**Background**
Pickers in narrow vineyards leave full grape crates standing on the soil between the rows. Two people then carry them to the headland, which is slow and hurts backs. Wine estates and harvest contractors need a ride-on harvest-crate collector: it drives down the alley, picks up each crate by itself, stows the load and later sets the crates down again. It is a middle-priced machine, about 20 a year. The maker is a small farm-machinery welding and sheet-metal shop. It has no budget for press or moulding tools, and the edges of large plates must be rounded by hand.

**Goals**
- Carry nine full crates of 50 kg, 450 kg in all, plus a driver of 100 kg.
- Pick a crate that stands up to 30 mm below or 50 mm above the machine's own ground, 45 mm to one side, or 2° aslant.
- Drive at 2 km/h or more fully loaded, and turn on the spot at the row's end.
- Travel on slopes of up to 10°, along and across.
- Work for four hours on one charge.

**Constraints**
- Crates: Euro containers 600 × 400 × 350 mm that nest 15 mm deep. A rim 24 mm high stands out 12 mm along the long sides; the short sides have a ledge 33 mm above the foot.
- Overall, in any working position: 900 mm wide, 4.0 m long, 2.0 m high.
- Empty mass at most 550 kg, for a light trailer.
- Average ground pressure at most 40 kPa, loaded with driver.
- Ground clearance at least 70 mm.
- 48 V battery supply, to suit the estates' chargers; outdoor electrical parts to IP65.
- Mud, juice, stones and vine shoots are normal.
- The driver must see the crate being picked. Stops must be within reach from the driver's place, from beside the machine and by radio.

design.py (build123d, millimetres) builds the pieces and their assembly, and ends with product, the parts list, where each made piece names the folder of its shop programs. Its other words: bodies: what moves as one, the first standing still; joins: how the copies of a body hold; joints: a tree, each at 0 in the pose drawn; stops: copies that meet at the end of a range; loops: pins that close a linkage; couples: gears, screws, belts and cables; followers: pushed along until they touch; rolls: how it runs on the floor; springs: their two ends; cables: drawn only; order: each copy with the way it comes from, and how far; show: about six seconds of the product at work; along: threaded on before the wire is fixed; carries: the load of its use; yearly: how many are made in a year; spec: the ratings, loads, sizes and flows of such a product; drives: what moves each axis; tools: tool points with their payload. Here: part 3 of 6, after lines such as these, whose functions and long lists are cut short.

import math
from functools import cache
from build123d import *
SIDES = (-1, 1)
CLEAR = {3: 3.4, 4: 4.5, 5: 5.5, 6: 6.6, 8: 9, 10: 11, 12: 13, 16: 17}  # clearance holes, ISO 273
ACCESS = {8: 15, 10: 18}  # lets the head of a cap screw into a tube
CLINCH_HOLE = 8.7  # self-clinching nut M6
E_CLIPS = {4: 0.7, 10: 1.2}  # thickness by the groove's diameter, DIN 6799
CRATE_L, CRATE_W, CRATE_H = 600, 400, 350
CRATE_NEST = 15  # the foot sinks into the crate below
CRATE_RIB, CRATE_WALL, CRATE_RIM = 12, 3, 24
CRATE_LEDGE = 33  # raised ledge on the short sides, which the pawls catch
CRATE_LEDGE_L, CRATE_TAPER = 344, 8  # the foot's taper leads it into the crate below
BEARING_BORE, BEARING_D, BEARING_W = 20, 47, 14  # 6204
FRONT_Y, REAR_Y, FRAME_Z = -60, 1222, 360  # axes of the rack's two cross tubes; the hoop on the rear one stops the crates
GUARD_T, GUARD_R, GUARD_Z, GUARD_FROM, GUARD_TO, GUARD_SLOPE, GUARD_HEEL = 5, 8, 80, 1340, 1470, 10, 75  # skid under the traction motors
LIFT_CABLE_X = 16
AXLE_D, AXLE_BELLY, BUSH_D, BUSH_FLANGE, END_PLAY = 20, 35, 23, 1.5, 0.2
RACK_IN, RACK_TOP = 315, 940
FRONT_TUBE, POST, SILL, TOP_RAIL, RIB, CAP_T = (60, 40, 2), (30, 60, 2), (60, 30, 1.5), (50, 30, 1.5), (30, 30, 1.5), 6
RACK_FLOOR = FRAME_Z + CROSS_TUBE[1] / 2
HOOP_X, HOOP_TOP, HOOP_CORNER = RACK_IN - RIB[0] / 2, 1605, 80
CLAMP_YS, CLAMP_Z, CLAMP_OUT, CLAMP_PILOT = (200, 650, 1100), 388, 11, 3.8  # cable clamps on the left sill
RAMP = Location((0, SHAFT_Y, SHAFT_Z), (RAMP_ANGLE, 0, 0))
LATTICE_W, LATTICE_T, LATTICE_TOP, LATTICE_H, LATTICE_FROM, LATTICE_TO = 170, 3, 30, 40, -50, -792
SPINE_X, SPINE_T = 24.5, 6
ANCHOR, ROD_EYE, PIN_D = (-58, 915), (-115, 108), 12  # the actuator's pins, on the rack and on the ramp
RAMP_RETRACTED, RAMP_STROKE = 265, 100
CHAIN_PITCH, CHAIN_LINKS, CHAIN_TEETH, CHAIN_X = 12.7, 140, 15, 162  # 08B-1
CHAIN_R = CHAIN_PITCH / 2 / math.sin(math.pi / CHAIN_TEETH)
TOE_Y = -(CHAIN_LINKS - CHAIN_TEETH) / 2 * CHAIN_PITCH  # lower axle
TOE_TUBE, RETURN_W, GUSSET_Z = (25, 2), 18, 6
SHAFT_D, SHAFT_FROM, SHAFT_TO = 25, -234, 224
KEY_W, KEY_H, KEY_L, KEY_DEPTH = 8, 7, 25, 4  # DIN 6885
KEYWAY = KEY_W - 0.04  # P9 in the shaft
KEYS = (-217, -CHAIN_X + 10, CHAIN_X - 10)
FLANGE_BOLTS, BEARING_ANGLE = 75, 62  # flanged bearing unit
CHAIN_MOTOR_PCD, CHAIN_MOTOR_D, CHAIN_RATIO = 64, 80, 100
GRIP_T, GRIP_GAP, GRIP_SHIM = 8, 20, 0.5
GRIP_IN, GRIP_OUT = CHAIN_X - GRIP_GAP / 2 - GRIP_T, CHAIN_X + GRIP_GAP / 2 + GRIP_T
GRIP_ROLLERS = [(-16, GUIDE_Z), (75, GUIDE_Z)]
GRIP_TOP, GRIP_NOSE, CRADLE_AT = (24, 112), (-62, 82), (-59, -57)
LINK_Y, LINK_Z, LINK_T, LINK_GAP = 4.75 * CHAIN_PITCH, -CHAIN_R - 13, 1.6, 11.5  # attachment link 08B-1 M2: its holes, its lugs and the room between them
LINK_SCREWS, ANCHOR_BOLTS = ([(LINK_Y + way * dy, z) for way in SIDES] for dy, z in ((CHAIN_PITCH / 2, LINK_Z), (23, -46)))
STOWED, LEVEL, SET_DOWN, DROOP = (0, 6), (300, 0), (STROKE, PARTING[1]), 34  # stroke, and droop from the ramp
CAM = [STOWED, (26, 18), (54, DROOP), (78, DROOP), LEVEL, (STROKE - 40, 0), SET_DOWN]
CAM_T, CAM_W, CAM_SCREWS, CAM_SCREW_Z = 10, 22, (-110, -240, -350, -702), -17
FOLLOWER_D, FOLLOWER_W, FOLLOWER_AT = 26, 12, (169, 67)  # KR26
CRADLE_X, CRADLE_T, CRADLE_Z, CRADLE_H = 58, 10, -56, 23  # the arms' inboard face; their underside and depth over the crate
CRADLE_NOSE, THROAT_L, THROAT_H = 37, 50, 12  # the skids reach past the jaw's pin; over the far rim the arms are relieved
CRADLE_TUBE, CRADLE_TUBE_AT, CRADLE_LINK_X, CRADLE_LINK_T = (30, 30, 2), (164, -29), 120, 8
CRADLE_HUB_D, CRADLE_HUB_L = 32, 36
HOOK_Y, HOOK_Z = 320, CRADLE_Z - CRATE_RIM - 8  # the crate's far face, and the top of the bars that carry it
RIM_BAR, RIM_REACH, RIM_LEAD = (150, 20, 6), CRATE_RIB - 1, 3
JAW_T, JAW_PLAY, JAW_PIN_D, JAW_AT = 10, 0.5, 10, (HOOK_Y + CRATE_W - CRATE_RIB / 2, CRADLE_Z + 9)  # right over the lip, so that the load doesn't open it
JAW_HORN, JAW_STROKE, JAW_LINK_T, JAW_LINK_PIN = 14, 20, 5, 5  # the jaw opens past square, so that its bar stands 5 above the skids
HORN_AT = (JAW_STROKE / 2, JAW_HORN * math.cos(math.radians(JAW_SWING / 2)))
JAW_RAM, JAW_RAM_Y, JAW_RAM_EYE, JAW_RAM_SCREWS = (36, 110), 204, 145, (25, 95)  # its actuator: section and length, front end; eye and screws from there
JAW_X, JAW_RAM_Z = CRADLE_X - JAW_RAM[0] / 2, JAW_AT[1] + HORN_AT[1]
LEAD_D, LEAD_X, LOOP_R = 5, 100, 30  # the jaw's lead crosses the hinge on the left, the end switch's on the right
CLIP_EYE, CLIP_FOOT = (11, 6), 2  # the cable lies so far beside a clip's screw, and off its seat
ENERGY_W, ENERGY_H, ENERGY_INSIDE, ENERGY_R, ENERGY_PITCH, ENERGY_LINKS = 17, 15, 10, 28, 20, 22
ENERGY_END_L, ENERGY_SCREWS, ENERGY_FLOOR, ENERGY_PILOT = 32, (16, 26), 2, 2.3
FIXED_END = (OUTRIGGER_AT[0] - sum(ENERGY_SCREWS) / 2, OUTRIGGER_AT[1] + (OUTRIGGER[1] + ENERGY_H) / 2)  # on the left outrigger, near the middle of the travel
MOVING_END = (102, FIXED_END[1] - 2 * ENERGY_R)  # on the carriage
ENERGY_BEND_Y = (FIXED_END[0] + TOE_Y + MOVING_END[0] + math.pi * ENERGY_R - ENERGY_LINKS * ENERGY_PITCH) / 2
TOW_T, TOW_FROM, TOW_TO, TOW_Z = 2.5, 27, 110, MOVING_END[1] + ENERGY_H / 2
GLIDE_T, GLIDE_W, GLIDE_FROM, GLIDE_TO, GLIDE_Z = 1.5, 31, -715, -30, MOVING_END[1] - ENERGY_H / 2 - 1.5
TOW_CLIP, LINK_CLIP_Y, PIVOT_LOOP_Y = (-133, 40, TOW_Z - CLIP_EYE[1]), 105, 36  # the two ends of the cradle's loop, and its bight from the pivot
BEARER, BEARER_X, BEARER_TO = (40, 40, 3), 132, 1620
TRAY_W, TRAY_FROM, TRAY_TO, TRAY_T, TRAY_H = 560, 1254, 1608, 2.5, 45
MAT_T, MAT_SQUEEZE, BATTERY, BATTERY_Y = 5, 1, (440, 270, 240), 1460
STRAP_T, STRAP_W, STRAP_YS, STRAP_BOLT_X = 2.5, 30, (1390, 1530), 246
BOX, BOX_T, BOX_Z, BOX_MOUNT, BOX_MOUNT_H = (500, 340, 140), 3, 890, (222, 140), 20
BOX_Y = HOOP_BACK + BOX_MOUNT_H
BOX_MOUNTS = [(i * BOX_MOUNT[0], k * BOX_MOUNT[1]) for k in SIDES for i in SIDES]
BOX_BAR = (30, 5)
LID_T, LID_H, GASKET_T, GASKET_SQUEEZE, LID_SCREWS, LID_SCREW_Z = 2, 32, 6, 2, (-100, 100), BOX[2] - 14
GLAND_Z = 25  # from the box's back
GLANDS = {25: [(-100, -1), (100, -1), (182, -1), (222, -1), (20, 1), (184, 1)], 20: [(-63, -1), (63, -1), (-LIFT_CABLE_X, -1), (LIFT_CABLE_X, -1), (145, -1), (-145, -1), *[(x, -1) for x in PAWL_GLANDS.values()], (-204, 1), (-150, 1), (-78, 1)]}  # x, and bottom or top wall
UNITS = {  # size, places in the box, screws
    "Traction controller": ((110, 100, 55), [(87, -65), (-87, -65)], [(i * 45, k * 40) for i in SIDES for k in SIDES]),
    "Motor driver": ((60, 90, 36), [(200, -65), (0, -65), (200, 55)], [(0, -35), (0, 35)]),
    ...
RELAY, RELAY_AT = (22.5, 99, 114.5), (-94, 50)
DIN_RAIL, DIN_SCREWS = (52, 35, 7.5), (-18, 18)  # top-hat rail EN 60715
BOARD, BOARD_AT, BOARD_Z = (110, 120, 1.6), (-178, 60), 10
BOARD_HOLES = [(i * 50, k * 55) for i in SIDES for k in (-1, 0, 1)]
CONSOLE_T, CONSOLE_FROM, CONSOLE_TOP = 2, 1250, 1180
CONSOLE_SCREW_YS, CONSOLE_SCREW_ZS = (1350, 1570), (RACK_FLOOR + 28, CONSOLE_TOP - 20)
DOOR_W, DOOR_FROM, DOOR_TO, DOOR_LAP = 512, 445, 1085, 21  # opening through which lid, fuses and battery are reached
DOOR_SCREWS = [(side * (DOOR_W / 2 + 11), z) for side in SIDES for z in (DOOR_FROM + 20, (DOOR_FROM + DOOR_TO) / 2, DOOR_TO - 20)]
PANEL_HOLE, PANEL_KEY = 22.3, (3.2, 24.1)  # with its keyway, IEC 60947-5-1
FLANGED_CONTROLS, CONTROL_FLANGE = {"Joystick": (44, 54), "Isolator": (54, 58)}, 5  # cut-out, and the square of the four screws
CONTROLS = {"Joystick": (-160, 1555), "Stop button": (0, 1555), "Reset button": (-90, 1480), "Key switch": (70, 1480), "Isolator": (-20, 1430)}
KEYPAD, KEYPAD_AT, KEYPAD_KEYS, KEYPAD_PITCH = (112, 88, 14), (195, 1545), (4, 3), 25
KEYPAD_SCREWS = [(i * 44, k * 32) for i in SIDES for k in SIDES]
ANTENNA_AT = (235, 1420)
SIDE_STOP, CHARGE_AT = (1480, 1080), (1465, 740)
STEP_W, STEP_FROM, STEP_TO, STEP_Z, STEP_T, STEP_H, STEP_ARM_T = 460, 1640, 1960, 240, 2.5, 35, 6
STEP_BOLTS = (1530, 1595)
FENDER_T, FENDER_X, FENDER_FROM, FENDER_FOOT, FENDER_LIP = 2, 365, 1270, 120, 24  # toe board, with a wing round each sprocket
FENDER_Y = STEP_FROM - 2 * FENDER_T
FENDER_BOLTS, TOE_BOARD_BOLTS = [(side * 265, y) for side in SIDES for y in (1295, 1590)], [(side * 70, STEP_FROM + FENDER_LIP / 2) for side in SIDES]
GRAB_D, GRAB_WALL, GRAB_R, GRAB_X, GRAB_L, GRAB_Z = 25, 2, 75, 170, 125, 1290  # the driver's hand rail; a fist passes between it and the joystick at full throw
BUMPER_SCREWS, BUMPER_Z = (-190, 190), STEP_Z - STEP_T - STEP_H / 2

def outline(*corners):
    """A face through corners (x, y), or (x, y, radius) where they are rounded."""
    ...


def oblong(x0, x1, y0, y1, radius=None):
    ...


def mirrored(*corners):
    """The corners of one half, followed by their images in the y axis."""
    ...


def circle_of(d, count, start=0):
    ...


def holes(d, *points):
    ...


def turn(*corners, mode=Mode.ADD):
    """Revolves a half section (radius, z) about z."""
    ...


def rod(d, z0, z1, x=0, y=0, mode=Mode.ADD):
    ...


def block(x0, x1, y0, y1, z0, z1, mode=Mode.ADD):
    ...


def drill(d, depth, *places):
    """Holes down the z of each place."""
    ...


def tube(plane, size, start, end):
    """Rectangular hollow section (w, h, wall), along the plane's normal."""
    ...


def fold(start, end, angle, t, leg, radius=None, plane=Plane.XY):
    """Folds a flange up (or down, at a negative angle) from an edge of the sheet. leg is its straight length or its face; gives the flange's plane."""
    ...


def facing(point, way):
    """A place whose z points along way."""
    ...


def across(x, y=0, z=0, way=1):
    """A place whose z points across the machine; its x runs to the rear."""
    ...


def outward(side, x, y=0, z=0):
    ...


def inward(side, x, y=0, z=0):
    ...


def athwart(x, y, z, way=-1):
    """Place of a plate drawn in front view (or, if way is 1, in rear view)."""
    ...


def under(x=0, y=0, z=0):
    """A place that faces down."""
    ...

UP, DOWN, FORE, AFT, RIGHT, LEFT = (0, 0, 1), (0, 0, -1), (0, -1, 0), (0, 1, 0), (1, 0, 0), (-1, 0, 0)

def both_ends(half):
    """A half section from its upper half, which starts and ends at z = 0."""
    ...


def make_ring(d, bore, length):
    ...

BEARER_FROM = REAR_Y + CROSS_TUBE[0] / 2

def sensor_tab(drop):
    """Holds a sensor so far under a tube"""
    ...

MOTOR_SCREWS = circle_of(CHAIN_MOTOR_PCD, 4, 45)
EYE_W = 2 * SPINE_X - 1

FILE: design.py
@cache
def make_ramp_actuator_housing():
    with BuildPart() as housing:
        with BuildSketch(Plane.XY.offset(24)):
            with Locations((-31, 0)):
                SlotCenterToCenter(62, 52)
        extrude(amount=43)
        block(-EYE_W / 2, EYE_W / 2, -12, 12, 0, 25)
        Cylinder(14, EYE_W, rotation=(0, 90, 0))
        rod(42, 67, RAMP_RETRACTED - 20)
        rod(30.2, 110, 125 + RAMP_STROKE, mode=Mode.SUBTRACT)  # the screw's nut runs here
        rod(25.1, 110, RAMP_RETRACTED, mode=Mode.SUBTRACT)
        Cylinder(PIN_D / 2 + 0.1, EYE_W, rotation=(0, 90, 0), mode=Mode.SUBTRACT)
        rod(8.2, 61, 67, x=-62, mode=Mode.SUBTRACT)
        rod(20, 45, 61, x=-62, mode=Mode.SUBTRACT)  # the motor's pinion runs here
    return housing.part


@cache
def make_ramp_actuator_motor():
    with BuildPart() as motor:
        turn((0, -18), (8, -18), (8, -6), (4, -6), (4, 0), (23, 0), (23, 90, 3), (0, 90))  # with its pinion
    return motor.part


@cache
def make_ramp_actuator_rod():
    with BuildPart() as ram:
        rod(30, 110, 125)
        rod(25, 125, RAMP_RETRACTED)
        with Locations((0, 0, RAMP_RETRACTED)):
            Cylinder(14, EYE_W, rotation=(0, 90, 0))
            Cylinder(PIN_D / 2 + 0.1, EYE_W, rotation=(0, 90, 0), mode=Mode.SUBTRACT)
    return ram.part


PIN_GRIP = 2 * (SPINE_X + SPINE_T)


@cache
def clevis_pin(d, grip, clip):
    """A headed pin with the groove of an E-clip."""
    groove, wide, r = -grip - 0.2, E_CLIPS[clip] + 0.05, d / 2
    with BuildPart() as pin:
        turn((0, d / 3), (4 * r / 3, d / 3), (1.5 * r, d / 4), (1.5 * r, 0), (r, 0), (r, groove), (clip / 2, groove), (clip / 2, groove - wide), (r, groove - wide), (r, groove - d / 3), (r - 1, groove - d / 3 - 1), (0, groove - d / 3 - 1))
    return pin.part


def make_clevis_pin():
    return clevis_pin(PIN_D, PIN_GRIP, 10)


@cache
def make_chain_shaft():
    with BuildPart() as shaft:
        rod(SHAFT_D, SHAFT_FROM, SHAFT_TO)
        chamfer(shaft.edges().filter_by(GeomType.CIRCLE), 1)
        with BuildSketch(Plane.YZ.offset(SHAFT_D / 2 - KEY_DEPTH)):
            with Locations(*[(0, z) for z in KEYS]):
                SlotOverall(KEY_L, KEYWAY, rotation=90)
        extrude(amount=KEY_DEPTH, mode=Mode.SUBTRACT)
    return shaft.part


@cache
def make_key():
    with BuildPart() as key:
        with BuildSketch():
            SlotOverall(KEY_L, KEY_W)
        extrude(amount=KEY_H)
    return key.part


KEY_TOP = SHAFT_D / 2 + 3.3


def chain_teeth():
    """Toothed disc for 08B-1 chain, with a gap on x."""
    with BuildSketch(mode=Mode.PRIVATE) as disc:
        Circle(33.1)
        with PolarLocations(CHAIN_R, CHAIN_TEETH):
            Circle(4.35, mode=Mode.SUBTRACT)
            add(outline((-1.5, -4.05), (4, -6.3), (4, 6.3), (-1.5, 4.05)), mode=Mode.SUBTRACT)
    return disc.sketch


@cache
def make_chain_sprocket():
    with BuildPart() as sprocket:
        extrude(chain_teeth(), 3.6, both=True)
        rod(45, 0, 24.4)
        rod(SHAFT_D, -4, 25, mode=Mode.SUBTRACT)
        block(0, KEY_TOP, -KEY_W / 2, KEY_W / 2, -4, 25, mode=Mode.SUBTRACT)
        drill(6, 12, facing((-22.5, 0, 15), LEFT))  # set screw
    return sprocket.part


@cache
def make_return_sprocket():
    with BuildPart() as sprocket:
        extrude(chain_teeth(), 3.6, both=True)
        rod(44, -6, 6)  # round its ball bearing
        turn((0, -6), (14.04, -6), (14.04, -3.1), (16.1, -3.1), (16.1, 3.1), (14.04, 3.1), (14.04, 6), (0, 6), mode=Mode.SUBTRACT)
    return sprocket.part


@cache
def make_return_ring():
    with BuildPart() as ring:
        turn(*both_ends([(AXLE_D / 2, 0), (AXLE_D / 2, RETURN_W / 2), (12.5, RETURN_W / 2), (14, 6), (14, 3), (16, 3), (16, 0)]))
    return ring.part


def chain_pins():
    """The chain's pins, from the far side of the drive sprocket down the upper run and back."""
    run, wrap, pins = -TOE_Y / CHAIN_PITCH, CHAIN_TEETH / 2, []
    for k in range(CHAIN_LINKS):
        half, s = divmod(k - wrap / 2, run + wrap)
        pins.append((Pos(TOE_Y / 2, 0) * Rot(0, 0, 180 * half) * Pos(-TOE_Y / 2 - min(s, run) * CHAIN_PITCH, 0) * Rot(0, 0, max(s - run, 0) * 180 / wrap) * Pos(0, CHAIN_R)).position)
    return pins


@cache
def make_chain():
    """The inner links are drawn as one band each side"""
    pins = chain_pins()
    with BuildPart() as chain:
        for side in SIDES:
            with BuildSketch(Plane.XY.offset(side * 3.9)):
                with Locations((TOE_Y / 2, 0)):
                    SlotCenterToCenter(-TOE_Y, 2 * CHAIN_R + 11.8)
                    SlotCenterToCenter(-TOE_Y, 2 * CHAIN_R - 11.8, mode=Mode.SUBTRACT)
            extrude(amount=side * 2)
            with BuildSketch(Plane.XY.offset(side * 5.9)):
                with Locations(*[Location((a + b) / 2, (0, 0, math.degrees(math.atan2(b.Y - a.Y, b.X - a.X)))) for a, b in zip(pins[::2], pins[1::2])]):
                    Rectangle(CHAIN_PITCH + 7, 8.6)
            extrude(amount=side * 2.4)
        with Locations(*pins):
            Cylinder(8.5 / 2, 7.8)
    return chain.part


@cache
def make_bearing_housing():
    """Oval flanged bearing unit KFL005."""
    with BuildPart() as housing:
        with BuildSketch():
            add(outline((-FLANGE_BOLTS / 2 - 20, 0, 11), (0, -33, 28), (FLANGE_BOLTS / 2 + 20, 0, 11), (0, 33, 28)))
            holes(CLEAR[8], (-FLANGE_BOLTS / 2, 0), (FLANGE_BOLTS / 2, 0))
        extrude(amount=8)
        turn((0, 8), (28, 8), (27, 16, 3), (0, 16))
        turn((0, 0), (16.05, 0), (16.05, 4.9), (19.1, 4.9), (19.1, 11.1), (16.05, 11.1), (16.05, 16), (0, 16), mode=Mode.SUBTRACT)
    return housing.part


@cache
def make_bearing_insert():
    with BuildPart() as insert:
        turn((SHAFT_D / 2, 2), (16, 2), (16, 5), (19, 5), (19, 11), (16, 11), (16, 22), (15, 23), (SHAFT_D / 2, 23))
        drill(5, 4, across(16, 0, 19))  # set screw
    return insert.part


# The chain's gearmotor: z = 0 is its seat on the cheek, z points outboard
CHAIN_GEAR_L, CHAIN_MOTOR_TO, CHAIN_BRAKE_TO = 58, 110, 134
FITTINGS, TERMINAL_TOP = (50, 80), 49  # the conduits' elbows


@cache
def make_chain_gear():
    with BuildPart() as housing:
        turn((20.05, 0), (CHAIN_MOTOR_D / 2, 0), (CHAIN_MOTOR_D / 2, CHAIN_GEAR_L), (5.1, CHAIN_GEAR_L), (5.1, 52), (32.2, 52), (32.2, 38), (20.05, 38))
        drill(6, 12, *[facing((x, y, 0), DOWN) for x, y in MOTOR_SCREWS])
    return housing.part


@cache
def make_chain_gear_hub():
    with BuildPart() as hub:
        turn((SHAFT_D / 2, 0.5), (20, 0.5), (20, 38.2), (32, 38.2), (32, 51.8), (5.2, 51.8), (5.2, 40), (0, 40), (0, 36), (SHAFT_D / 2, 36))
        block(0, KEY_TOP, -KEY_W / 2, KEY_W / 2, 0, 36, mode=Mode.SUBTRACT)
    return hub.part


@cache
def make_chain_stator():
    with BuildPart() as stator:
        turn((5.05, CHAIN_GEAR_L), (CHAIN_MOTOR_D / 2 - 1, CHAIN_GEAR_L), (CHAIN_MOTOR_D / 2 - 1, CHAIN_MOTOR_TO), (5.05, CHAIN_MOTOR_TO), (5.05, CHAIN_MOTOR_TO - 5), (22, CHAIN_MOTOR_TO - 5), (22, CHAIN_GEAR_L + 5), (5.05, CHAIN_GEAR_L + 5))
        block(CHAIN_MOTOR_D / 2 + 0.2, TERMINAL_TOP, -11, 11, FITTINGS[0] - 12, FITTINGS[1] + 12)  # terminal box
        block(30, TERMINAL_TOP, -11, 11, CHAIN_GEAR_L + 2, FITTINGS[1] + 12)
        drill(12, 7, *[across(TERMINAL_TOP, 0, z) for z in FITTINGS])
    return stator.part


@cache
def make_chain_rotor():
    with BuildPart() as rotor:
        rod(10, 41, CHAIN_BRAKE_TO - 8)
        rod(43, CHAIN_GEAR_L + 5.2, CHAIN_MOTOR_TO - 5.2)
        rod(50, CHAIN_MOTOR_TO + 0.3, CHAIN_MOTOR_TO + 5)  # brake disc
    return rotor.part


@cache
def make_chain_brake():
    with BuildPart() as brake:
        turn((26, CHAIN_MOTOR_TO), (CHAIN_MOTOR_D / 2 - 1, CHAIN_MOTOR_TO), (CHAIN_MOTOR_D / 2 - 1, CHAIN_BRAKE_TO, 14), (0, CHAIN_BRAKE_TO), (0, CHAIN_BRAKE_TO - 7), (5.5, CHAIN_BRAKE_TO - 7), (5.5, CHAIN_MOTOR_TO + 5.3), (26, CHAIN_MOTOR_TO + 5.3))
    return brake.part


ELBOW_H, ELBOW_L, ELBOW_ANGLE = 36, 48, 42


@cache
def make_conduit_elbow():
    """Stands on the motor's top, and leans outboard."""
    knee = Location((0, 0, ELBOW_H), (0, -ELBOW_ANGLE, 0))
    with BuildPart() as elbow:
        with BuildSketch():
            RegularPolygon(9, 6)
        extrude(amount=12)
        rod(12, -6, 0)
        rod(10, 0, ELBOW_H)
        with Locations(knee):
            Sphere(6)
            rod(10, 0, 20)
            rod(18, 16, ELBOW_L)
    return elbow.part


# ======== Carriage


@cache
def make_gripper_plate():
    """Upright, nose and hook; it forks round the lower axle, so that it can run up the ramp"""
    fork = TOE_TUBE[0] / 2 + 1
    (ty, tz), (ny, nz), (hy, hz) = GRIP_TOP, GRIP_NOSE, CRADLE_AT
    with BuildPart() as plate:
        with BuildSketch():
            add(outline((ty + 15, tz + 2, 8), (ty - 6, tz + 16, 8), (-14, 70, 10), (ny - 6, nz + 13, 9), (ny - 14, nz - 6, 9), (-28, 52, 8), (-28, fork, 4), (fork - 1, fork, 8), (fork - 1, -fork, 8),
                        (-28, -fork, 8), (hy + 1, hz + 15, 6), (hy - 15, hz + 7, 6), (hy - 9, hz - 13, 8), (hy + 23, hz - 13, 2), (hy + 23, hz - 5, 2), (hy + 18, hz + 1, 3), (-14, -42, 12),
                        (16, -44, 10), (26, -57, 8), (94, -57, 8), (94, -35, 8), (56, -28, 10), (56, 10, 10), (88, 16, 8), (88, 40, 8), (16, 48, 10)))
            holes(8, *GRIP_ROLLERS)
            holes(CLEAR[8], CRADLE_AT)
            holes(CLEAR[6], GRIP_TOP, GRIP_NOSE, *ANCHOR_BOLTS)
            with Locations((LINK_Y, LINK_Z)):
                SlotCenterToCenter(CHAIN_PITCH, 12, mode=Mode.SUBTRACT)  # key and socket reach the link's screws
        extrude(amount=GRIP_T)
    return plate.part


@cache
def make_gripper_finger():
    with BuildPart() as finger:
        with BuildSketch():
            add(outline((10, 10, 7), (-12, 12, 7), (-22, -40, 4), (-10, -42, 4)))
            holes(CLEAR[6], (0, 0))
        extrude(amount=GRIP_GAP)
    return finger.part


ANCHOR_TOP = -CHAIN_R - 6


@cache
def make_chain_anchor():
    """Is screwed between the lugs of the lower run's attachment link"""
    (front, z), (back, _) = ANCHOR_BOLTS
    with BuildPart() as anchor:
        with BuildSketch():
            add(oblong(front - 9, back + 9, z - 10, ANCHOR_TOP, 3))
            holes(CLEAR[4], *LINK_SCREWS)
            holes(CLEAR[6], *ANCHOR_BOLTS)
        extrude(amount=LINK_GAP)
    return anchor.part


@cache
def make_link_lug():
    """The part of an attachment link's plate that stands out of the chain; the rest is drawn with the chain"""
    with BuildPart() as lug:
        with BuildSketch():
            add(outline((LINK_Y - 11.6, ANCHOR_TOP), (LINK_Y - 11.6, LINK_Z - 6, 2), (LINK_Y + 11.6, LINK_Z - 6, 2), (LINK_Y + 11.6, ANCHOR_TOP)))
            holes(4.3, *LINK_SCREWS)
        extrude(amount=LINK_T)
    return lug.part


# ======== Cradle


def cradle_place(stroke, droop):
    """Where the cradle stands on the ramp."""
    return Location((0, TOE_Y + stroke + CRADLE_AT[0], CRADLE_AT[1]), (-droop, 0, 0))


CRADLE = RAMP * cradle_place(*STOWED)
CAM_PATH = [Vector(tuple((cradle_place(*station) * Pos(0, *FOLLOWER_AT)).position)[1:]) for station in CAM]  # of the followers' axis
CAM_X = LATTICE_W / 2 - LATTICE_T - CAM_T


def under_cam(depth):
    """The corners of a line at this depth under the followers' path, run on at both ends."""
    ways = [(b - a).normalized() for a, b in zip(CAM_PATH, CAM_PATH[1:])]
    downs = [way.rotate(Axis.Z, -90) for way in (ways[0], *ways, ways[-1])]
    points = [CAM_PATH[0] - ways[0] * 40, *CAM_PATH[1:-1], CAM_PATH[-1] + ways[-1] * 12]
    return [tuple(point + (a + b) * depth / (1 + a.dot(b)))[:2] for point, a, b in zip(points, downs, downs[1:])]


@cache
def make_cam_rail():
    edges = []
    for depth in (FOLLOWER_D / 2, FOLLOWER_D / 2 + CAM_W):
        first, *corners, last = under_cam(depth)
        edges.append([first, *[(*corner, radius) for corner, radius in zip(corners, (213 - depth, depth + 3, depth + 3, 60, 60))], last])
    with BuildPart() as rail:
        with BuildSketch():
            add(outline(*edges[0], *reversed(edges[1])))
            holes(5, *[(y, CAM_SCREW_Z) for y in CAM_SCREWS])
        extrude(amount=CAM_T)
    return rail.part


@cache
def make_cam_follower():
    with BuildPart() as follower:
        rod(FOLLOWER_D, 0.6, 0.6 + FOLLOWER_W)
        rod(17, 0, 0.6)
        rod(10, -23, 0)
    return follower.part


def tube_hole():
    with Locations(CRADLE_TUBE_AT):
        RectangleRounded(CRADLE_TUBE[0] + 0.3, CRADLE_TUBE[1] + 0.3, 1.5 * CRADLE_TUBE[2], mode=Mode.SUBTRACT)


@cache
def make_cradle_arm():
    (fy, fz), (ty, tz), top, foot = FOLLOWER_AT, CRADLE_TUBE_AT, CRADLE_Z + CRADLE_H, HOOK_Z - RIM_BAR[2]
    seat, throat, nose = HOOK_Y + RIM_REACH - RIM_BAR[1], CRADLE_Z + THROAT_H, JAW_AT[0] + CRADLE_NOSE
    with BuildPart() as arm:
        with BuildSketch():
            add(outline((ty - 26, tz - 26, 10), (ty - 26, tz + 26, 20), (fy - 10, fz + 13, 12), (fy + 13, fz + 13, 12), (fy + 14, 36, 20), (HOOK_Y, top + 18, 200), (HOOK_Y + THROAT_L, top + THROAT_H, 60), (HOOK_Y + 80, top, 60),
                        (nose, top, 9), (nose, CRADLE_Z, 6), (HOOK_Y + 75, CRADLE_Z, 20), (HOOK_Y + THROAT_L, throat, 20), (HOOK_Y, throat, 3),
                        (HOOK_Y, HOOK_Z), (seat, HOOK_Z), (seat, foot), (seat - 10, foot, 4), (seat - 24, tz - 26, 10)))
            add(outline((fy + 28, -22, 4), (fy + 28, 11, 4), (HOOK_Y - 36, -22, 4)), mode=Mode.SUBTRACT)
            holes(16, CRADLE_CABLE)
            tube_hole()
            holes(10, FOLLOWER_AT)  # H7 for the stud
            holes(JAW_PIN_D + 0.2, JAW_AT)
            holes(CLEAR[5], *[(JAW_RAM_Y + y, JAW_RAM_Z) for y in JAW_RAM_SCREWS])
        extrude(amount=CRADLE_T)
    return arm.part


CRADLE_TUBE_L = 2 * (CRADLE_LINK_X + CRADLE_LINK_T + 4)
RAIL_CLIP, LINK_CLIP_X = (CAM_X + CAM_T + CLIP_EYE[1], CAM_SCREWS[0], CAM_SCREW_Z - CLIP_EYE[0]), -CRADLE_LINK_X - CRADLE_LINK_T - CLIP_EYE[1]
CRADLE_CLIP = Location(Plane((-CRADLE_X - CRADLE_T - 12, CRADLE_TUBE[0] / 2, 0), x_dir=RIGHT, z_dir=AFT))  # on the tube
CRADLE_CABLE = (CRADLE_TUBE_AT[0] + CRADLE_TUBE[0] / 2 + CLIP_EYE[1], CRADLE_TUBE_AT[1] - CLIP_EYE[0])
RIM_SENSOR = athwart(0, CRADLE_TUBE_AT[0], CRADLE_Z, 1)  # looks aft between the arms, level with their skids


@cache
def make_cradle_tube():
    """Passes under the cam rails."""
    with BuildPart() as cross:
        tube(Plane.YZ, CRADLE_TUBE, -CRADLE_TUBE_L / 2, CRADLE_TUBE_L / 2)
        drill(CLAMP_PILOT, CRADLE_TUBE[2], CRADLE_CLIP)
    return cross.part


def make_sensor_tab():
    return sensor_tab(CRADLE_TUBE_AT[1] - CRADLE_TUBE[1] / 2 - CRADLE_Z)


@cache
def make_cradle_link():
    y, z = CRADLE_TUBE_AT
    with BuildPart() as link:
        with BuildSketch():
            add(outline((0, 13), (y + 23, z + 24, 8), (y + 23, z - 23, 8), (y - 23, z - 23, 30), (0, -13)))
            holes(CRADLE_HUB_D, (0, 0))  # saddle for the hub
            holes(5, (LINK_CLIP_Y, z))
            tube_hole()
        extrude(amount=CRADLE_LINK_T)
    return link.part


def make_cradle_hub():
    return make_ring(CRADLE_HUB_D, BUSH_D, CRADLE_HUB_L)  # H7 for the bushes


@cache
def make_rim_bar():
    """Its bevel leads it under the crate's lip, along which it spreads the weight."""
    with BuildPart() as bar:
        Box(*RIM_BAR)
        chamfer(bar.edges().filter_by(Axis.X).group_by(Axis.Z)[-1].sort_by(Axis.Y)[-1], RIM_LEAD)
    return bar.part


@cache
def make_jaw():
    """Drawn shut, about its pin."""
    rim, seat = CRATE_RIB / 2 + 3, HOOK_Z - JAW_AT[1]
    back = CRATE_RIB / 2 - RIM_REACH + RIM_BAR[1]
    with BuildPart() as jaw:
        with BuildSketch():
            add(outline((-9, -8.5, 8), (-9, 7, 8), (HORN_AT[0] - 3, HORN_AT[1] + 5, 5), (back, HORN_AT[1] + 5, 5), (back, seat), (rim, seat), (rim, -8.5, 2)))
            holes(JAW_PIN_D + 0.2, (0, 0))
            holes(JAW_LINK_PIN + 0.2, HORN_AT)
        extrude(amount=JAW_T)
    return jaw.part


JAW_PIN_L, JAW_PIN_HOLE = 2 * (CRADLE_X + CRADLE_T + 8), CRADLE_X + CRADLE_T + 2


@cache
def make_jaw_pin():
    with BuildPart() as pin:
        rod(JAW_PIN_D, -JAW_PIN_L / 2, JAW_PIN_L / 2)
        drill(3, JAW_PIN_D, *[across(JAW_PIN_D / 2, 0, side * JAW_PIN_HOLE) for side in SIDES])
    return pin.part


JAW_LINK_L = JAW_AT[0] + HORN_AT[0] - JAW_RAM_Y - JAW_RAM_EYE
LINK_PIN_GRIP = JAW_T + JAW_PLAY + JAW_LINK_T


@cache
def make_jaw_link():
    with BuildPart() as link:
        with BuildSketch():
            add(oblong(0, JAW_LINK_L, -3.5, 3.5))  # the shank passes over the jaw's pin
            with Locations((0, 0), (JAW_LINK_L, 0)):
                Circle(5)
            holes(JAW_LINK_PIN + 0.2, (0, 0), (JAW_LINK_L, 0))
        extrude(amount=JAW_LINK_T)
    return link.part


# The jaw's actuator: the middle of its front end is the origin, and the rod points along y


@cache
def make_jaw_actuator_housing():
    wide, length = JAW_RAM
    with BuildPart() as housing:
        extrude(Plane.ZX * oblong(-wide / 2, wide / 2, -wide / 2, wide / 2, 5), length, dir=AFT)
        drill(12.1, 10, facing((0, length, 0), AFT))
        drill(16.2, JAW_STROKE + 10, facing((0, length - 10, 0), AFT))  # the screw's nut runs here
        drill(5, 8, *[facing((-wide / 2, y, 0), LEFT) for y in JAW_RAM_SCREWS])
    return housing.part


@cache
def make_jaw_actuator_rod():
    wide, length = JAW_RAM
    with BuildPart() as ram:
        with Locations(facing((0, 0, 0), AFT)):
            rod(16, length - 20, length - 10)
            rod(12, length - 10, JAW_RAM_EYE - 10)
        block(-JAW_T / 2, JAW_T / 2, JAW_RAM_EYE - 10, JAW_RAM_EYE + 6, -6, 6)
        drill(JAW_LINK_PIN + 0.1, JAW_T, across(JAW_T / 2, JAW_RAM_EYE))
    return ram.part


def make_link_pin():
    return clevis_pin(JAW_LINK_PIN, LINK_PIN_GRIP, 4)


@cache
def make_cable_clip():
    beside_screw, high = CLIP_EYE
    with BuildPart() as clip:
        block(-6, 6, -6, beside_screw, 0, CLIP_FOOT)
        extrude(Plane.YZ * outline((beside_screw - 5, 0), (beside_screw + 5, 0), (beside_screw + 5, high + 4.5, 4), (beside_screw - 5, high + 4.5, 4)), 6, both=True)
        drill(5.2, 12, across(6, *CLIP_EYE))
        drill(5.2, CLIP_FOOT, (0, 0, CLIP_FOOT))
    return clip.part


# ======== Energy chain

ENERGY_RUN, ENERGY_MIDDLE = FIXED_END[0] - ENERGY_BEND_Y, FIXED_END[1] - ENERGY_R


def energy_band(high):
    """A band along the chain's middle line: down the ramp from the fixed end, round the bend, and back to the moving end."""
    moving, reach = TOE_Y + MOVING_END[0], 2 * ENERGY_R
    with BuildSketch(mode=Mode.PRIVATE) as band:
        with Locations((ENERGY_BEND_Y + ENERGY_RUN / 2, ENERGY_MIDDLE)):
            SlotCenterToCenter(ENERGY_RUN, 2 * ENERGY_R + high)
            SlotCenterToCenter(ENERGY_RUN, 2 * ENERGY_R - high, mode=Mode.SUBTRACT)
        add(oblong(FIXED_END[0], FIXED_END[0] + reach, ENERGY_MIDDLE, ENERGY_MIDDLE + reach), mode=Mode.SUBTRACT)
        add(oblong(moving, FIXED_END[0] + reach, ENERGY_MIDDLE - reach, ENERGY_MIDDLE), mode=Mode.SUBTRACT)
    return band.sketch


def energy_place(links):
    """The place on that line, so many links from the fixed end."""
    past = links * ENERGY_PITCH - ENERGY_RUN
    bent = min(max(past, 0), math.pi * ENERGY_R)
    return Pos(ENERGY_BEND_Y, ENERGY_MIDDLE) * Rot(0, 0, math.degrees(bent / ENERGY_R)) * Pos(bent - past, ENERGY_R)


@cache
def make_energy_chain():
    """Its bend rolls up the ramp half as far as the carriage; the links are one solid, as they lie at the lower stop"""
    with BuildPart() as chain:
        extrude(energy_band(ENERGY_H), ENERGY_W / 2, both=True)
        extrude(energy_band(ENERGY_INSIDE), ENERGY_INSIDE / 2, both=True, mode=Mode.SUBTRACT)
        with Locations(*[energy_place(k) for k in range(1, ENERGY_LINKS)]):
            Box(ENERGY_PITCH / 2, 1.5 * ENERGY_H, ENERGY_INSIDE, mode=Mode.SUBTRACT)  # between the cross bars
            drill(6, 0.8, (0, 0, ENERGY_W / 2), under(z=-ENERGY_W / 2))  # the links' pins
    return chain.part


@cache
def make_energy_chain_end():
    """It stands on z = 0, with the chain toward -y; its strain relief grips the lead."""
    with BuildPart() as end:
        block(-ENERGY_W / 2, ENERGY_W / 2, 0, ENERGY_END_L, 0, ENERGY_FLOOR)
        block(-ENERGY_W / 2, ENERGY_W / 2, 0, 6, 0, ENERGY_H)
        drill(LEAD_D, 6, facing((0, 0, ENERGY_H / 2), FORE))
        drill(CLEAR[3], ENERGY_FLOOR, *[(0, y, ENERGY_FLOOR) for y in ENERGY_SCREWS])
    return end.part


@cache
def make_tow_arm():
    """Drawn in side view on the left gripper; its flange passes under the steady bar, and tows the energy chain."""
    root, tip = GRIP_IN - 2 * TOW_T, MOVING_END[0] + ENERGY_END_L
    on_flange = lambda x, y, *radius: (y - TOW_FROM, root - x, *radius)  # by the distance from the ramp's middle
    inner, outer = LEAD_X - ENERGY_W / 2, LEAD_X + ENERGY_W / 2 + 4.5
    with BuildSketch(mode=Mode.PRIVATE) as flange:
        add(outline(*[on_flange(*corner) for corner in ((root, TOW_FROM), (root, TOW_TO), (root - 12, TOW_TO, 4), (outer, tip, 4), (inner, tip, 3), (inner, MOVING_END[0], 3), (outer, MOVING_END[0], 4), (outer, TOW_FROM, 3))]))
        holes(3, *[on_flange(LEAD_X, MOVING_END[0] + y) for y in ENERGY_SCREWS])
        holes(CLEAR[5], on_flange(-TOW_CLIP[0] - CLIP_EYE[0], TOW_CLIP[1]))
    foot, top = ANCHOR_BOLTS[0][1] - 10, TOW_Z - TOW_T
    with BuildPart() as arm:
        with BuildSketch():
            add(outline((TOW_FROM, foot, 4), (ANCHOR_BOLTS[1][0] + 8, foot, 4), (TOW_TO, top - 10, 4), (TOW_TO, top), (TOW_FROM, top)))
            holes(CLEAR[6], *ANCHOR_BOLTS)
            with Locations((LINK_Y, LINK_Z)):
                SlotCenterToCenter(CHAIN_PITCH, 12, mode=Mode.SUBTRACT)  # the socket reaches the link's nuts
        extrude(amount=TOW_T)
        fold((TOW_FROM, top), (TOW_TO, top), 90, TOW_T, flange.sketch)
    return arm.part


@cache
def make_glide_shelf():
    """An angle on the left cam rail, on which the energy chain's lower run slides; it is open to the side, so that soil falls off. Its y points down."""
    top, foot = LATTICE_H - LATTICE_TOP + 1, -GLIDE_Z - GLIDE_T
    with BuildPart() as shelf:
        with BuildSketch():
            add(outline((GLIDE_FROM, top, 3), (GLIDE_TO, top, 3), (GLIDE_TO, foot), (GLIDE_FROM, foot)))
            holes(CLEAR[5], *[(y, -CAM_SCREW_Z) for y in CAM_SCREWS])
        extrude(amount=GLIDE_T)
        length, wide = GLIDE_TO - GLIDE_FROM, GLIDE_W - 2 * GLIDE_T
        fold((GLIDE_FROM, foot), (GLIDE_TO, foot), 90, GLIDE_T, outline((0, 0), (length, 0), (length, wide, 3), (0, wide, 3)))
    return shelf.part


# ======== Power unit

TRAY_Z = RACK_FLOOR + TRAY_T
BATTERY_TOP = TRAY_Z + MAT_T - MAT_SQUEEZE + BATTERY[2]
DROP_Y = BOX_Y + GLAND_Z  # cables fall from the glands here


@cache
def make_bearer():
    with BuildPart() as bearer:
        tube(Plane.ZX, BEARER, 0, BEARER_TO - BEARER_FROM)
        for d, depth in ((CLEAR[10], BEARER[1]), (ACCESS[10], BEARER[2])):
            drill(d, depth, *[across(-BEARER[1] / 2, y - BEARER_FROM, 0, -1) for y in STEP_BOLTS])
    return bearer.part


@cache
def make_battery_tray():
    half, back, front = TRAY_W / 2 - 2 * TRAY_T, TRAY_TO - 2 * TRAY_T, TRAY_FROM
    with BuildPart() as tray:
        with BuildSketch():
            add(oblong(-half, half, front, back))
            add(oblong(-111, 111, DROP_Y - 14, DROP_Y + 14, 4), mode=Mode.SUBTRACT)  # cables to the drives
            with Locations((0, BATTERY_Y)):
                RectangleRounded(200, 210, 20, mode=Mode.SUBTRACT)
            holes(CLEAR[8], *[(side * STRAP_BOLT_X, y) for side in SIDES for y in STRAP_YS])
            holes(CLEAR[6], *FENDER_BOLTS)
        extrude(amount=TRAY_T)
        fold((-half, back), (half, back), 90, TRAY_T, TRAY_H - 2 * TRAY_T)
        for side in SIDES:
            fold(*[(side * half, back), (side * half, front)][::side], 90, TRAY_T, TRAY_H - 2 * TRAY_T)
            drill(CLINCH_HOLE, TRAY_T, *[outward(side, TRAY_W / 2, y, CONSOLE_SCREW_ZS[0] - RACK_FLOOR) for y in CONSOLE_SCREW_YS])
    return tray.part


@cache
def make_battery_mat():
    with BuildPart() as mat:
        with BuildSketch():
            RectangleRounded(*BATTERY[:2], 10)
            RectangleRounded(200, 210, 20, mode=Mode.SUBTRACT)
        extrude(amount=MAT_T)
    return mat.part

@cache
def make_battery():
    with BuildPart() as battery:
        with BuildSketch():
            RectangleRounded(*BATTERY[:2], 10)
        extrude(amount=BATTERY[2])
        chamfer(battery.edges().group_by(Axis.Z)[-1], 4)
        block(-40, 55, -32, 18, BATTERY[2], BATTERY[2] + 25)  # covered terminals: plus with its fuse, minus and charge
        for side in SIDES:  # handles
            extrude(Plane.YZ.offset(side * 180) * Pos(0, BATTERY[2]) * (oblong(-48, 48, -10, 36, 8) - oblong(-39, 39, -20, 24, 5)), 10, both=True)
    return battery.part


@cache
def make_battery_strap():
    """z = 0 lies on the battery."""
    half, drop = BATTERY[0] / 2 + 1 - STRAP_T, BATTERY_TOP - TRAY_Z
    with BuildPart() as strap:
        with BuildSketch():
            Rectangle(2 * half, STRAP_W)
        extrude(amount=STRAP_T)
        for side in SIDES:
            leg = fold(*[(side * half, STRAP_W / 2), (side * half, -STRAP_W / 2)][::side], -90, STRAP_T, drop - 3 * STRAP_T)
            fold((0, drop - 3 * STRAP_T), (STRAP_W, drop - 3 * STRAP_T), 90, STRAP_T, 32, plane=leg)
            drill(CLEAR[8], STRAP_T, (side * STRAP_BOLT_X, 0, STRAP_T - drop))
    return strap.part


@cache
def make_box_bar():
    with BuildPart() as bar:
        with BuildSketch():
            Rectangle(2 * HOOP_X - RIB[0], BOX_BAR[0])
            holes(CLEAR[8], *[(side * BOX_MOUNT[0], 0) for side in SIDES])
        extrude(amount=BOX_BAR[1])
    return bar.part


@cache
def make_box_mount():
    with BuildPart() as mount:
        rod(30, 0, BOX_MOUNT_H)
        rod(8, -20, 0)
        drill(8, 10, (0, 0, BOX_MOUNT_H))
    return mount.part


def pan(length, width, height, t, way=1):
    """A tray of these outside sizes; its walls meet at the corners."""
    x, y, wall = length / 2 - 2 * t, width / 2 - 2 * t, height - 2 * t
    extrude(oblong(-x, x, -y, y), t)
    for side in SIDES:
        fold(*[(-x, side * y), (x, side * y)][::side], 90 * way, t, outline((0, 0), (2 * x, 0), (2 * x + t - 0.3, t), (2 * x + t - 0.3, wall), (0.3 - t, wall), (0.3 - t, t)))
        fold(*[(side * x, y), (side * x, -y)][::side], 90 * way, t, outline((0, 0), (2 * y, 0), (2 * y + t - 0.3, t), (2 * y + t - 0.3, wall), (0.3 - t, wall), (0.3 - t, t)))


def unit_screws(name):
    return [(x + dx, y + dy) for x, y in UNITS[name][1] for dx, dy in UNITS[name][2]]


def gland_places(size):
    return [facing((x, wall * BOX[1] / 2, GLAND_Z), (0, wall, 0)) for x, wall in GLANDS[size]]


STANDOFFS = [(BOARD_AT[0] + x, BOARD_AT[1] + y) for x, y in BOARD_HOLES]


@cache
def make_control_box():
    """Back, top and bottom; the two ends are welded in, tight all round."""
    x, y = BOX[0] / 2, BOX[1] / 2 - 2 * BOX_T
    with BuildPart() as box:
        extrude(oblong(-x, x, -y, y), BOX_T)
        for side in SIDES:
            fold(*[(-x, side * y), (x, side * y)][::side], 90, BOX_T, BOX[2] - 2 * BOX_T)
        drill(CLEAR[5], BOX_T, *[(RELAY_AT[0] + x, RELAY_AT[1], BOX_T) for x in DIN_SCREWS])
        drill(CLEAR[8], BOX_T, *[(x, y, BOX_T) for x, y in BOX_MOUNTS])
        drill(CLEAR[5], BOX_T, *[(x, y, BOX_T) for name in UNITS for x, y in unit_screws(name)])
        drill(4.2, BOX_T, *[(x, y, BOX_T) for x, y in STANDOFFS])
        for size in GLANDS:
            drill(size + 0.3, BOX_T, *gland_places(size))
    return box.part


@cache
def make_box_end():
    half = BOX[1] / 2 - BOX_T
    with BuildPart() as end:
        with BuildSketch():
            add(outline(*mirrored((half, BOX_T, BOX_T), (half, BOX[2]))))
            holes(CLINCH_HOLE, *[(y, LID_SCREW_Z) for y in LID_SCREWS])
        extrude(amount=BOX_T)
    return end.part


LID = (BOX[0] + 2 * LID_T + 0.4, BOX[1] + 2 * LID_T + 0.4)
LID_Z = BOX[2] + GASKET_T - GASKET_SQUEEZE


@cache
def make_box_lid():
    with BuildPart() as lid:
        pan(*LID, LID_H, LID_T, -1)
        drill(CLEAR[6], LID_T, *[outward(side, LID[0] / 2, y, LID_SCREW_Z - LID_Z) for side in SIDES for y in LID_SCREWS])
    return lid.part


@cache
def make_lid_gasket():
    with BuildPart() as gasket:
        with BuildSketch():
            RectangleRounded(BOX[0] - 1, BOX[1] - 1, 2)
            RectangleRounded(BOX[0] - 24, BOX[1] - 24, 4, mode=Mode.SUBTRACT)
        extrude(amount=GASKET_T)
    return gasket.part


@cache
def make_unit(name):
    """A sealed electrical unit, with tapped holes in its back."""
    (w, h, high), _, screws = UNITS[name]
    with BuildPart() as unit:
        with BuildSketch():
            RectangleRounded(w, h, 4)
        extrude(amount=high)
        chamfer(unit.edges().group_by(Axis.Z)[-1], 2.5)
        drill(5, 10, *[facing((x, y, 0), DOWN) for x, y in screws])
    return unit.part


@cache
def make_din_rail():
    length, wide, high = DIN_RAIL
    with BuildPart() as rail:
        extrude(Plane.YZ * outline(*mirrored((13.5, 0), (13.5, high - 1), (wide / 2, high - 1), (wide / 2, high), (12.5, high), (12.5, 1))), length / 2, both=True)
        drill(5.3, 1, *[(x, 0, 1) for x in DIN_SCREWS])
    return rail.part


@cache
def make_safety_relay():
    """z = 0 lies on the rail, which its two claws grip."""
    (wide, high, deep), brim = RELAY, DIN_RAIL[1] / 2
    with BuildPart() as relay:
        extrude(Plane.YZ * outline(*mirrored((brim, 0), (brim, -1), (brim - 0.6, -1), (brim, -4), (high / 2, -4), (high / 2, deep - 10), (high / 2 - 10, deep))), wide / 2, both=True)
    return relay.part


@cache
def make_vehicle_board():
    with BuildPart() as board:
        with BuildSketch():
            Rectangle(*BOARD[:2])
            holes(3.2, *BOARD_HOLES)
        extrude(amount=BOARD[2])
    return board.part


@cache
def make_gland(size):
    with BuildPart() as gland:
        with BuildSketch():
            RegularPolygon((size + 4) / 2, 6, major_radius=False)
        extrude(amount=16)
        turn((0, -9), (size / 2, -9), (size / 2, 16), (size / 2 + 1, 16), (size / 2 + 1, 24, 4), (0, 24))
        rod(size - 7.6, -9, 24, mode=Mode.SUBTRACT)
    return gland.part


@cache
def make_gland_nut(size):
    with BuildPart() as nut:
        with BuildSketch():
            RegularPolygon((size + 4) / 2, 6, major_radius=False)
            holes(size, (0, 0))
        extrude(amount=4)
    return nut.part


CONSOLE_W, CONSOLE_AT = TRAY_W + 2 * CONSOLE_T, athwart(0, TRAY_TO, 0, 1)


def keyed_hole():
    wide, over = PANEL_KEY
    with BuildSketch(mode=Mode.PRIVATE) as hole:
        Circle(PANEL_HOLE / 2)
        add(oblong(-wide / 2, wide / 2, 0, over - PANEL_HOLE / 2))
    return hole.sketch


def control_screws(name):
    return circle_of(FLANGED_CONTROLS[name][1] * math.sqrt(2), 4, 45)


@cache
def make_console():
    half, low, depth = CONSOLE_W / 2 - 2 * CONSOLE_T, RACK_FLOOR + 8, TRAY_TO - CONSOLE_FROM - CONSOLE_T
    high = CONSOLE_TOP - 3
    wall = [(0, 0), (0, depth - 65, 5), (270, depth - 65, 15), (290, depth, 10), (high - low, depth, 5), (high - low, 0)]  # cut back for the ramp's cables
    with BuildPart() as console:
        with BuildSketch():
            add(oblong(-half, half, low, high))
            add(oblong(-DOOR_W / 2, DOOR_W / 2, DOOR_FROM, DOOR_TO, 12), mode=Mode.SUBTRACT)
            holes(CLINCH_HOLE, *DOOR_SCREWS)
        extrude(amount=CONSOLE_T)
        for side in SIDES:
            fold(*[(side * half, high), (side * half, low)][::side], -90, CONSOLE_T, outline(*[(s if side < 0 else high - low - s, *rest) for s, *rest in wall]))
            for z, d in zip(CONSOLE_SCREW_ZS, (CLEAR[6], CLINCH_HOLE)):
                drill(d, CONSOLE_T, *[outward(side, CONSOLE_W / 2, z, y - TRAY_TO) for y in CONSOLE_SCREW_YS])
            drill(14, CONSOLE_T, *[outward(side, CONSOLE_W / 2, BOX_Z + z, BOX_Y + LID_SCREW_Z - TRAY_TO) for z in LID_SCREWS])  # a key reaches the lid's screws
        for side, (y, z) in ((-1, SIDE_STOP), (1, SIDE_STOP), (1, CHARGE_AT)):
            extrude(CONSOLE_AT.inverse() * inward(side, CONSOLE_W / 2, y, z) * keyed_hole(), CONSOLE_T, mode=Mode.SUBTRACT)
    return console.part


@cache
def make_console_door():
    with BuildPart() as door:
        with BuildSketch():
            add(oblong(-DOOR_W / 2 - DOOR_LAP, DOOR_W / 2 + DOOR_LAP, DOOR_FROM - 12, DOOR_TO + 12, 12))
            with Locations(*[(x, z) for x in (-120, 120) for z in range(760, 1001, 40)]):
                SlotOverall(160, 8, mode=Mode.SUBTRACT)  # vents
            holes(CLEAR[6], *DOOR_SCREWS)
        extrude(amount=CONSOLE_T)
    return door.part


@cache
def make_console_top():
    half, back = CONSOLE_W / 2 - CONSOLE_T, TRAY_TO
    with BuildPart() as top:
        with BuildSketch():
            add(oblong(-half, half, CONSOLE_FROM, back))
            for name, (x, y) in CONTROLS.items():
                if name in FLANGED_CONTROLS:
                    holes(FLANGED_CONTROLS[name][0], (x, y))
                    holes(CLEAR[5], *[(x + dx, y + dy) for dx, dy in control_screws(name)])
                else:
                    add(Pos(x, y) * keyed_hole(), mode=Mode.SUBTRACT)
            holes(PANEL_HOLE, KEYPAD_AT)
            holes(CLEAR[5], *[(KEYPAD_AT[0] + x, KEYPAD_AT[1] + y) for x, y in KEYPAD_SCREWS])
            holes(12.5, ANTENNA_AT)
        extrude(amount=CONSOLE_T)
        fold((-half, back), (half, back), -90, CONSOLE_T, 30)
        for side in SIDES:
            fold(*[(side * half, back), (side * half, CONSOLE_FROM)][::side], -90, CONSOLE_T, 30)
            drill(CLEAR[6], CONSOLE_T, *[outward(side, CONSOLE_W / 2 + CONSOLE_T, y, CONSOLE_SCREW_ZS[1] - CONSOLE_TOP) for y in CONSOLE_SCREW_YS])
    return top.part


CONTROL_HEADS = {  # half sections above the panel
    "Joystick": [(30, 0), (30, 5), (24, 8), (20, 22), (10, 40), (7, 45), (7, 60), (16, 75, 10), (17, 125, 12), (0, 125)],
    "Stop button": [(14.75, 0), (14.75, 11), (9, 11), (9, 20), (20, 20), (20, 39, 9), (0, 39)],
    "Key switch": [(14.75, 0), (14.75, 10), (9, 13), (9, 20), (0, 20)],
    "Reset button": [(14.75, 0), (14.75, 11, 2), (11.5, 11), (11.5, 13, 1), (0, 13)],
    "Charge socket": [(17, 0), (17, 4), (14, 4), (14, 16, 2), (0, 16)],
    "Isolator": [(32, 0), (32, 10, 4), (14, 12), (14, 22), (24, 24), (24, 38, 5), (0, 38)],
}


@cache
def make_control_head(name):
    with BuildPart() as head:
        if name in FLANGED_CONTROLS:
            cut_out, square = FLANGED_CONTROLS[name]
            turn((0, -47), (cut_out / 2 - 1, -47), (cut_out / 2 - 1, 0), *CONTROL_HEADS[name])
            with BuildSketch():
                RectangleRounded(square + 13, square + 13, 6)
                holes(CLEAR[5], *control_screws(name))
            extrude(amount=CONTROL_FLANGE)
        else:
            turn((0, -13), (11, -13), (11, 0), *CONTROL_HEADS[name])
            block(-1.5, 1.5, 0, 12.7, 0.2 - CONSOLE_T, 0)  # key
    return head.part


@cache
def make_control_block():
    """Screws on from behind the panel, and carries the contacts."""
    with BuildPart() as contacts:
        rod(29, 0, 12)
        block(-17, 17, -19, 19, 12, 45)
        rod(22, 0, 12, mode=Mode.SUBTRACT)
    return contacts.part


@cache
def make_keypad():
    with BuildPart() as keypad:
        with BuildSketch():
            RectangleRounded(*KEYPAD[:2], 10)
        extrude(amount=KEYPAD[2])
        fillet(keypad.edges().group_by(Axis.Z)[-1], 3)
        with BuildSketch(Plane.XY.offset(KEYPAD[2])):
            with GridLocations(KEYPAD_PITCH, KEYPAD_PITCH, *KEYPAD_KEYS):
                Circle(9)
        extrude(amount=3)
        rod(20, -14, 0)  # socket
        drill(5, 10, *[facing((x, y, 0), DOWN) for x, y in KEYPAD_SCREWS])
    return keypad.part


@cache
def make_antenna():
    with BuildPart() as antenna:
        turn((0, -14), (6, -14), (6, 0), (16, 0), (16, 12, 4), (8, 22), (6, 90, 5), (0, 90))
    return antenna.part


@cache
def make_step():
    half, back = STEP_W / 2 - 2 * STEP_T, STEP_TO - 2 * STEP_T
    with BuildPart() as step:
        with BuildSketch():
            add(oblong(-half, half, STEP_FROM, back))
            holes(22, *[(x, y) for x in (-195, -105, -35, 35, 105, 195) for y in range(STEP_FROM + 35, STEP_TO - 30, 55)])  # mud falls through
            holes(CLEAR[6], *TOE_BOARD_BOLTS)
        extrude(amount=STEP_T)
        fold((-half, back), (half, back), -90, STEP_T, STEP_H - 2 * STEP_T)
        for side in SIDES:
            fold(*[(side * half, back), (side * half, STEP_FROM)][::side], -90, STEP_T, STEP_H - 2 * STEP_T)
        drill(CLEAR[6], STEP_T, *[facing((x, STEP_TO, -STEP_H / 2), AFT) for x in BUMPER_SCREWS])
        drill(10, STEP_T, facing((-LIFT_CABLE_X, STEP_TO, -STEP_H / 2), AFT))  # the bumper's cable
    return step.part


@cache
def make_step_arm():
    under, top = STEP_Z - STEP_T, RACK_FLOOR - 2
    with BuildPart() as arm:
        with BuildSketch():
            add(outline((STEP_BOLTS[0] - 22, top, 8), (FENDER_Y, top, 10), (FENDER_Y, under, 3), (STEP_TO - 15, under), (STEP_TO - 15, under - 22, 5), (BEARER_TO - 25, under - 62, 30), (STEP_BOLTS[0] + 35, top - 45, 20), (STEP_BOLTS[0] - 22, top - 36, 8)))
            holes(CLEAR[10], *[(y, FRAME_Z) for y in STEP_BOLTS])
        extrude(amount=STEP_ARM_T)
    return arm.part


@cache
def make_fender():
    """Stands between the driver's toes and the tracks; drawn in rear view. Its wings' top flanges lie under the battery tray."""
    t, step = FENDER_T, STEP_W / 2 + 2
    half, top, sole, length = FENDER_X - t, RACK_FLOOR - 2 * t, STEP_Z + 2 * t, FENDER_Y - t - FENDER_FROM
    high, low = top - FENDER_FOOT, top - GUARD_Z
    wing = [(0, 0), (0, length), (low, length, 50), (low, 150, 60), (high, 10), (high, 0)]  # down, and forward
    with BuildPart() as fender:
        with BuildSketch():
            add(outline(*mirrored((step, sole), (step, FENDER_FOOT, 10), (half, FENDER_FOOT), (half, top))))
            add(oblong(-60, 60, STEP_Z + 35, STEP_Z + 105, 20), mode=Mode.SUBTRACT)  # a hand reaches the brakes' levers
        extrude(amount=t)
        fold((step - 10, sole), (10 - step, sole), 90, t, FENDER_LIP)
        for side in SIDES:
            across_wing = lambda s: s if side > 0 else high - s
            plane = fold(*[(side * half, top), (side * half, FENDER_FOOT)][::side], -90, t, outline(*[(across_wing(s), *rest) for s, *rest in wing]))
            fold(*[(across_wing(0), t), (across_wing(0), length)][::side], -90, t, half - FENDER_BOLTS[-1][0] + 10, plane=plane)
        for d, z, bolts in ((CLINCH_HOLE, RACK_FLOOR, FENDER_BOLTS), (CLEAR[6], STEP_Z + t, TOE_BOARD_BOLTS)):
            drill(d, t, *[facing((x, z, y - FENDER_Y), AFT) for x, y in bolts])
    return fender.part


HOOP_RAIL_L = 2 * RACK_IN - 20


@cache
def make_hoop_rail():
    """Lies behind the hoop's legs, a finger's room away from the rising crates."""
    with BuildPart() as rail:
        tube(Plane.YZ, RIB, -HOOP_RAIL_L / 2, HOOP_RAIL_L / 2)
    return rail.part


@cache
def make_grab_bar():
    with BuildPart() as bar:
        with BuildLine():
            FilletPolyline((GRAB_X, 0), (GRAB_X, GRAB_L), (-GRAB_X, GRAB_L), (-GRAB_X, 0), radius=GRAB_R)
        with BuildSketch(Plane((GRAB_X, 0, 0), z_dir=AFT)):
            Circle(GRAB_D / 2)
            holes(GRAB_D - 2 * GRAB_WALL, (0, 0))
        sweep()
    return bar.part


@cache
def make_bumper():
    with BuildPart() as bumper:
        with BuildSketch(Plane.YZ):
            add(outline((-17, 0), (17, 0), (17, 45, 15), (-17, 45, 15)))
        extrude(amount=STEP_W / 2, both=True)
        drill(6, 12, *[facing((x, 0, 0), DOWN) for x in BUMPER_SCREWS])
    return bumper.part


# ======== Crates


@cache
def make_crate(ladder):
    """Euro container. The red kind has a channel round its rim; the grey kind has a skirt there, a ladder of short ribs at each corner, and drain holes."""
    x, y, t, ledge = CRATE_L / 2, CRATE_W / 2, CRATE_WALL, CRATE_LEDGE_L / 2
    panel, corner, foot = 247, 17 if ladder else 26, CRATE_RIB + t + 1
    plan = lambda z, inset, radius=None: Pos(0, 0, z) * oblong(inset - x, x - inset, inset - y, y - inset, radius or corner - inset)
    with BuildPart() as crate:
        extrude(plan(CRATE_NEST, 0), 4)
        block(-x, x, -ledge, ledge, 0, CRATE_LEDGE, mode=Mode.SUBTRACT)
        block(-200, 200, -y, y, 0, CRATE_LEDGE, mode=Mode.SUBTRACT)
        block(-x, x, -ledge, ledge, CRATE_LEDGE, CRATE_LEDGE + 4)
        block(-200, 200, -y, y, CRATE_LEDGE, CRATE_LEDGE + 4)
        extrude(plan(CRATE_H - 4, 0), 4)
        extrude(plan(CRATE_H - CRATE_RIM, 1.5 * ladder), CRATE_RIM if ladder else 4)  # the skirt is drawn solid
        for side in SIDES:
            for rib in (panel, 271):
                block(side * rib - t / 2, side * rib + t / 2, -y, y, CRATE_NEST, CRATE_H)
            block(-x, x, side * ledge - t / 2, side * ledge + t / 2, CRATE_NEST, CRATE_H)
            block(side * 200 - t / 2, side * 200 + t / 2, -y, y, CRATE_NEST, CRATE_LEDGE + 4)
            if ladder:
                for z in range(CRATE_NEST + 56, CRATE_H - 50, 56):
                    block(*sorted((side * panel, side * (x - corner - 1))), -y, y, z, z + t)
            else:
                block(-x, x, side * 100 - t / 2, side * 100 + t / 2, CRATE_LEDGE, CRATE_H)
        extrude(plan(CRATE_NEST, CRATE_RIB), CRATE_H - CRATE_NEST)
        loft([plan(0, foot + CRATE_TAPER, 12), plan(CRATE_NEST - 3, foot, 12), plan(CRATE_NEST, foot, 12)], ruled=True)
        extrude(plan(CRATE_NEST + 4, CRATE_RIB + t), CRATE_H, mode=Mode.SUBTRACT)
        extrude(plan(t, foot + CRATE_TAPER + t, 10), CRATE_H, mode=Mode.SUBTRACT)
        if ladder:
            drill(7, CRATE_W, *[facing((hx, y, hz), AFT) for hx, hz in [(-195, 270), (-65, 270), (65, 270), (195, 270), (-130, 225), (130, 225), (-195, 175), (195, 175)]])
    return crate.part


# ======== Standard parts

HEXAGON = {3: (5.5, 2, 2.4, 3.9), 4: (7, 2.8, 3.2, 5), 5: (8, 3.5, 4.7, 6.2), 6: (10, 4, 5.2, 7), 8: (13, 5.3, 6.8, 9.2), 10: (16, 6.4, 8.4, 11.4), 12: (18, 7.5, 10.8, 14.4), 16: (24, 10, 14.8, 0)}  # across flats, head, nut, nylon-insert nut
ROUND_HEADS = {"ISO4762": {4: (7, 4), 8: (13, 8), 10: (16, 10)}, "ISO7380": {6: (10.5, 3.3), 8: (14, 4.4)}, "ISO7045": {3: (5.6, 2.4), 5: (9.5, 3.7)}, "TAPPING": {2.9: (5.5, 2.4), 4.8: (9.1, 4)}}
BEARINGS = {"6204": (BEARING_BORE, BEARING_D, BEARING_W), "608": (8, 22, 7)}


def hexagon(across_flats, height):
    """A hexagon from z = 0, chamfered on top."""
    r = across_flats / 2
    extrude(outline(*circle_of(across_flats / math.cos(math.pi / 6), 6)), height)
    turn((r, height), (1.2 * r, height), (1.2 * r, height - 0.12 * r), mode=Mode.SUBTRACT)
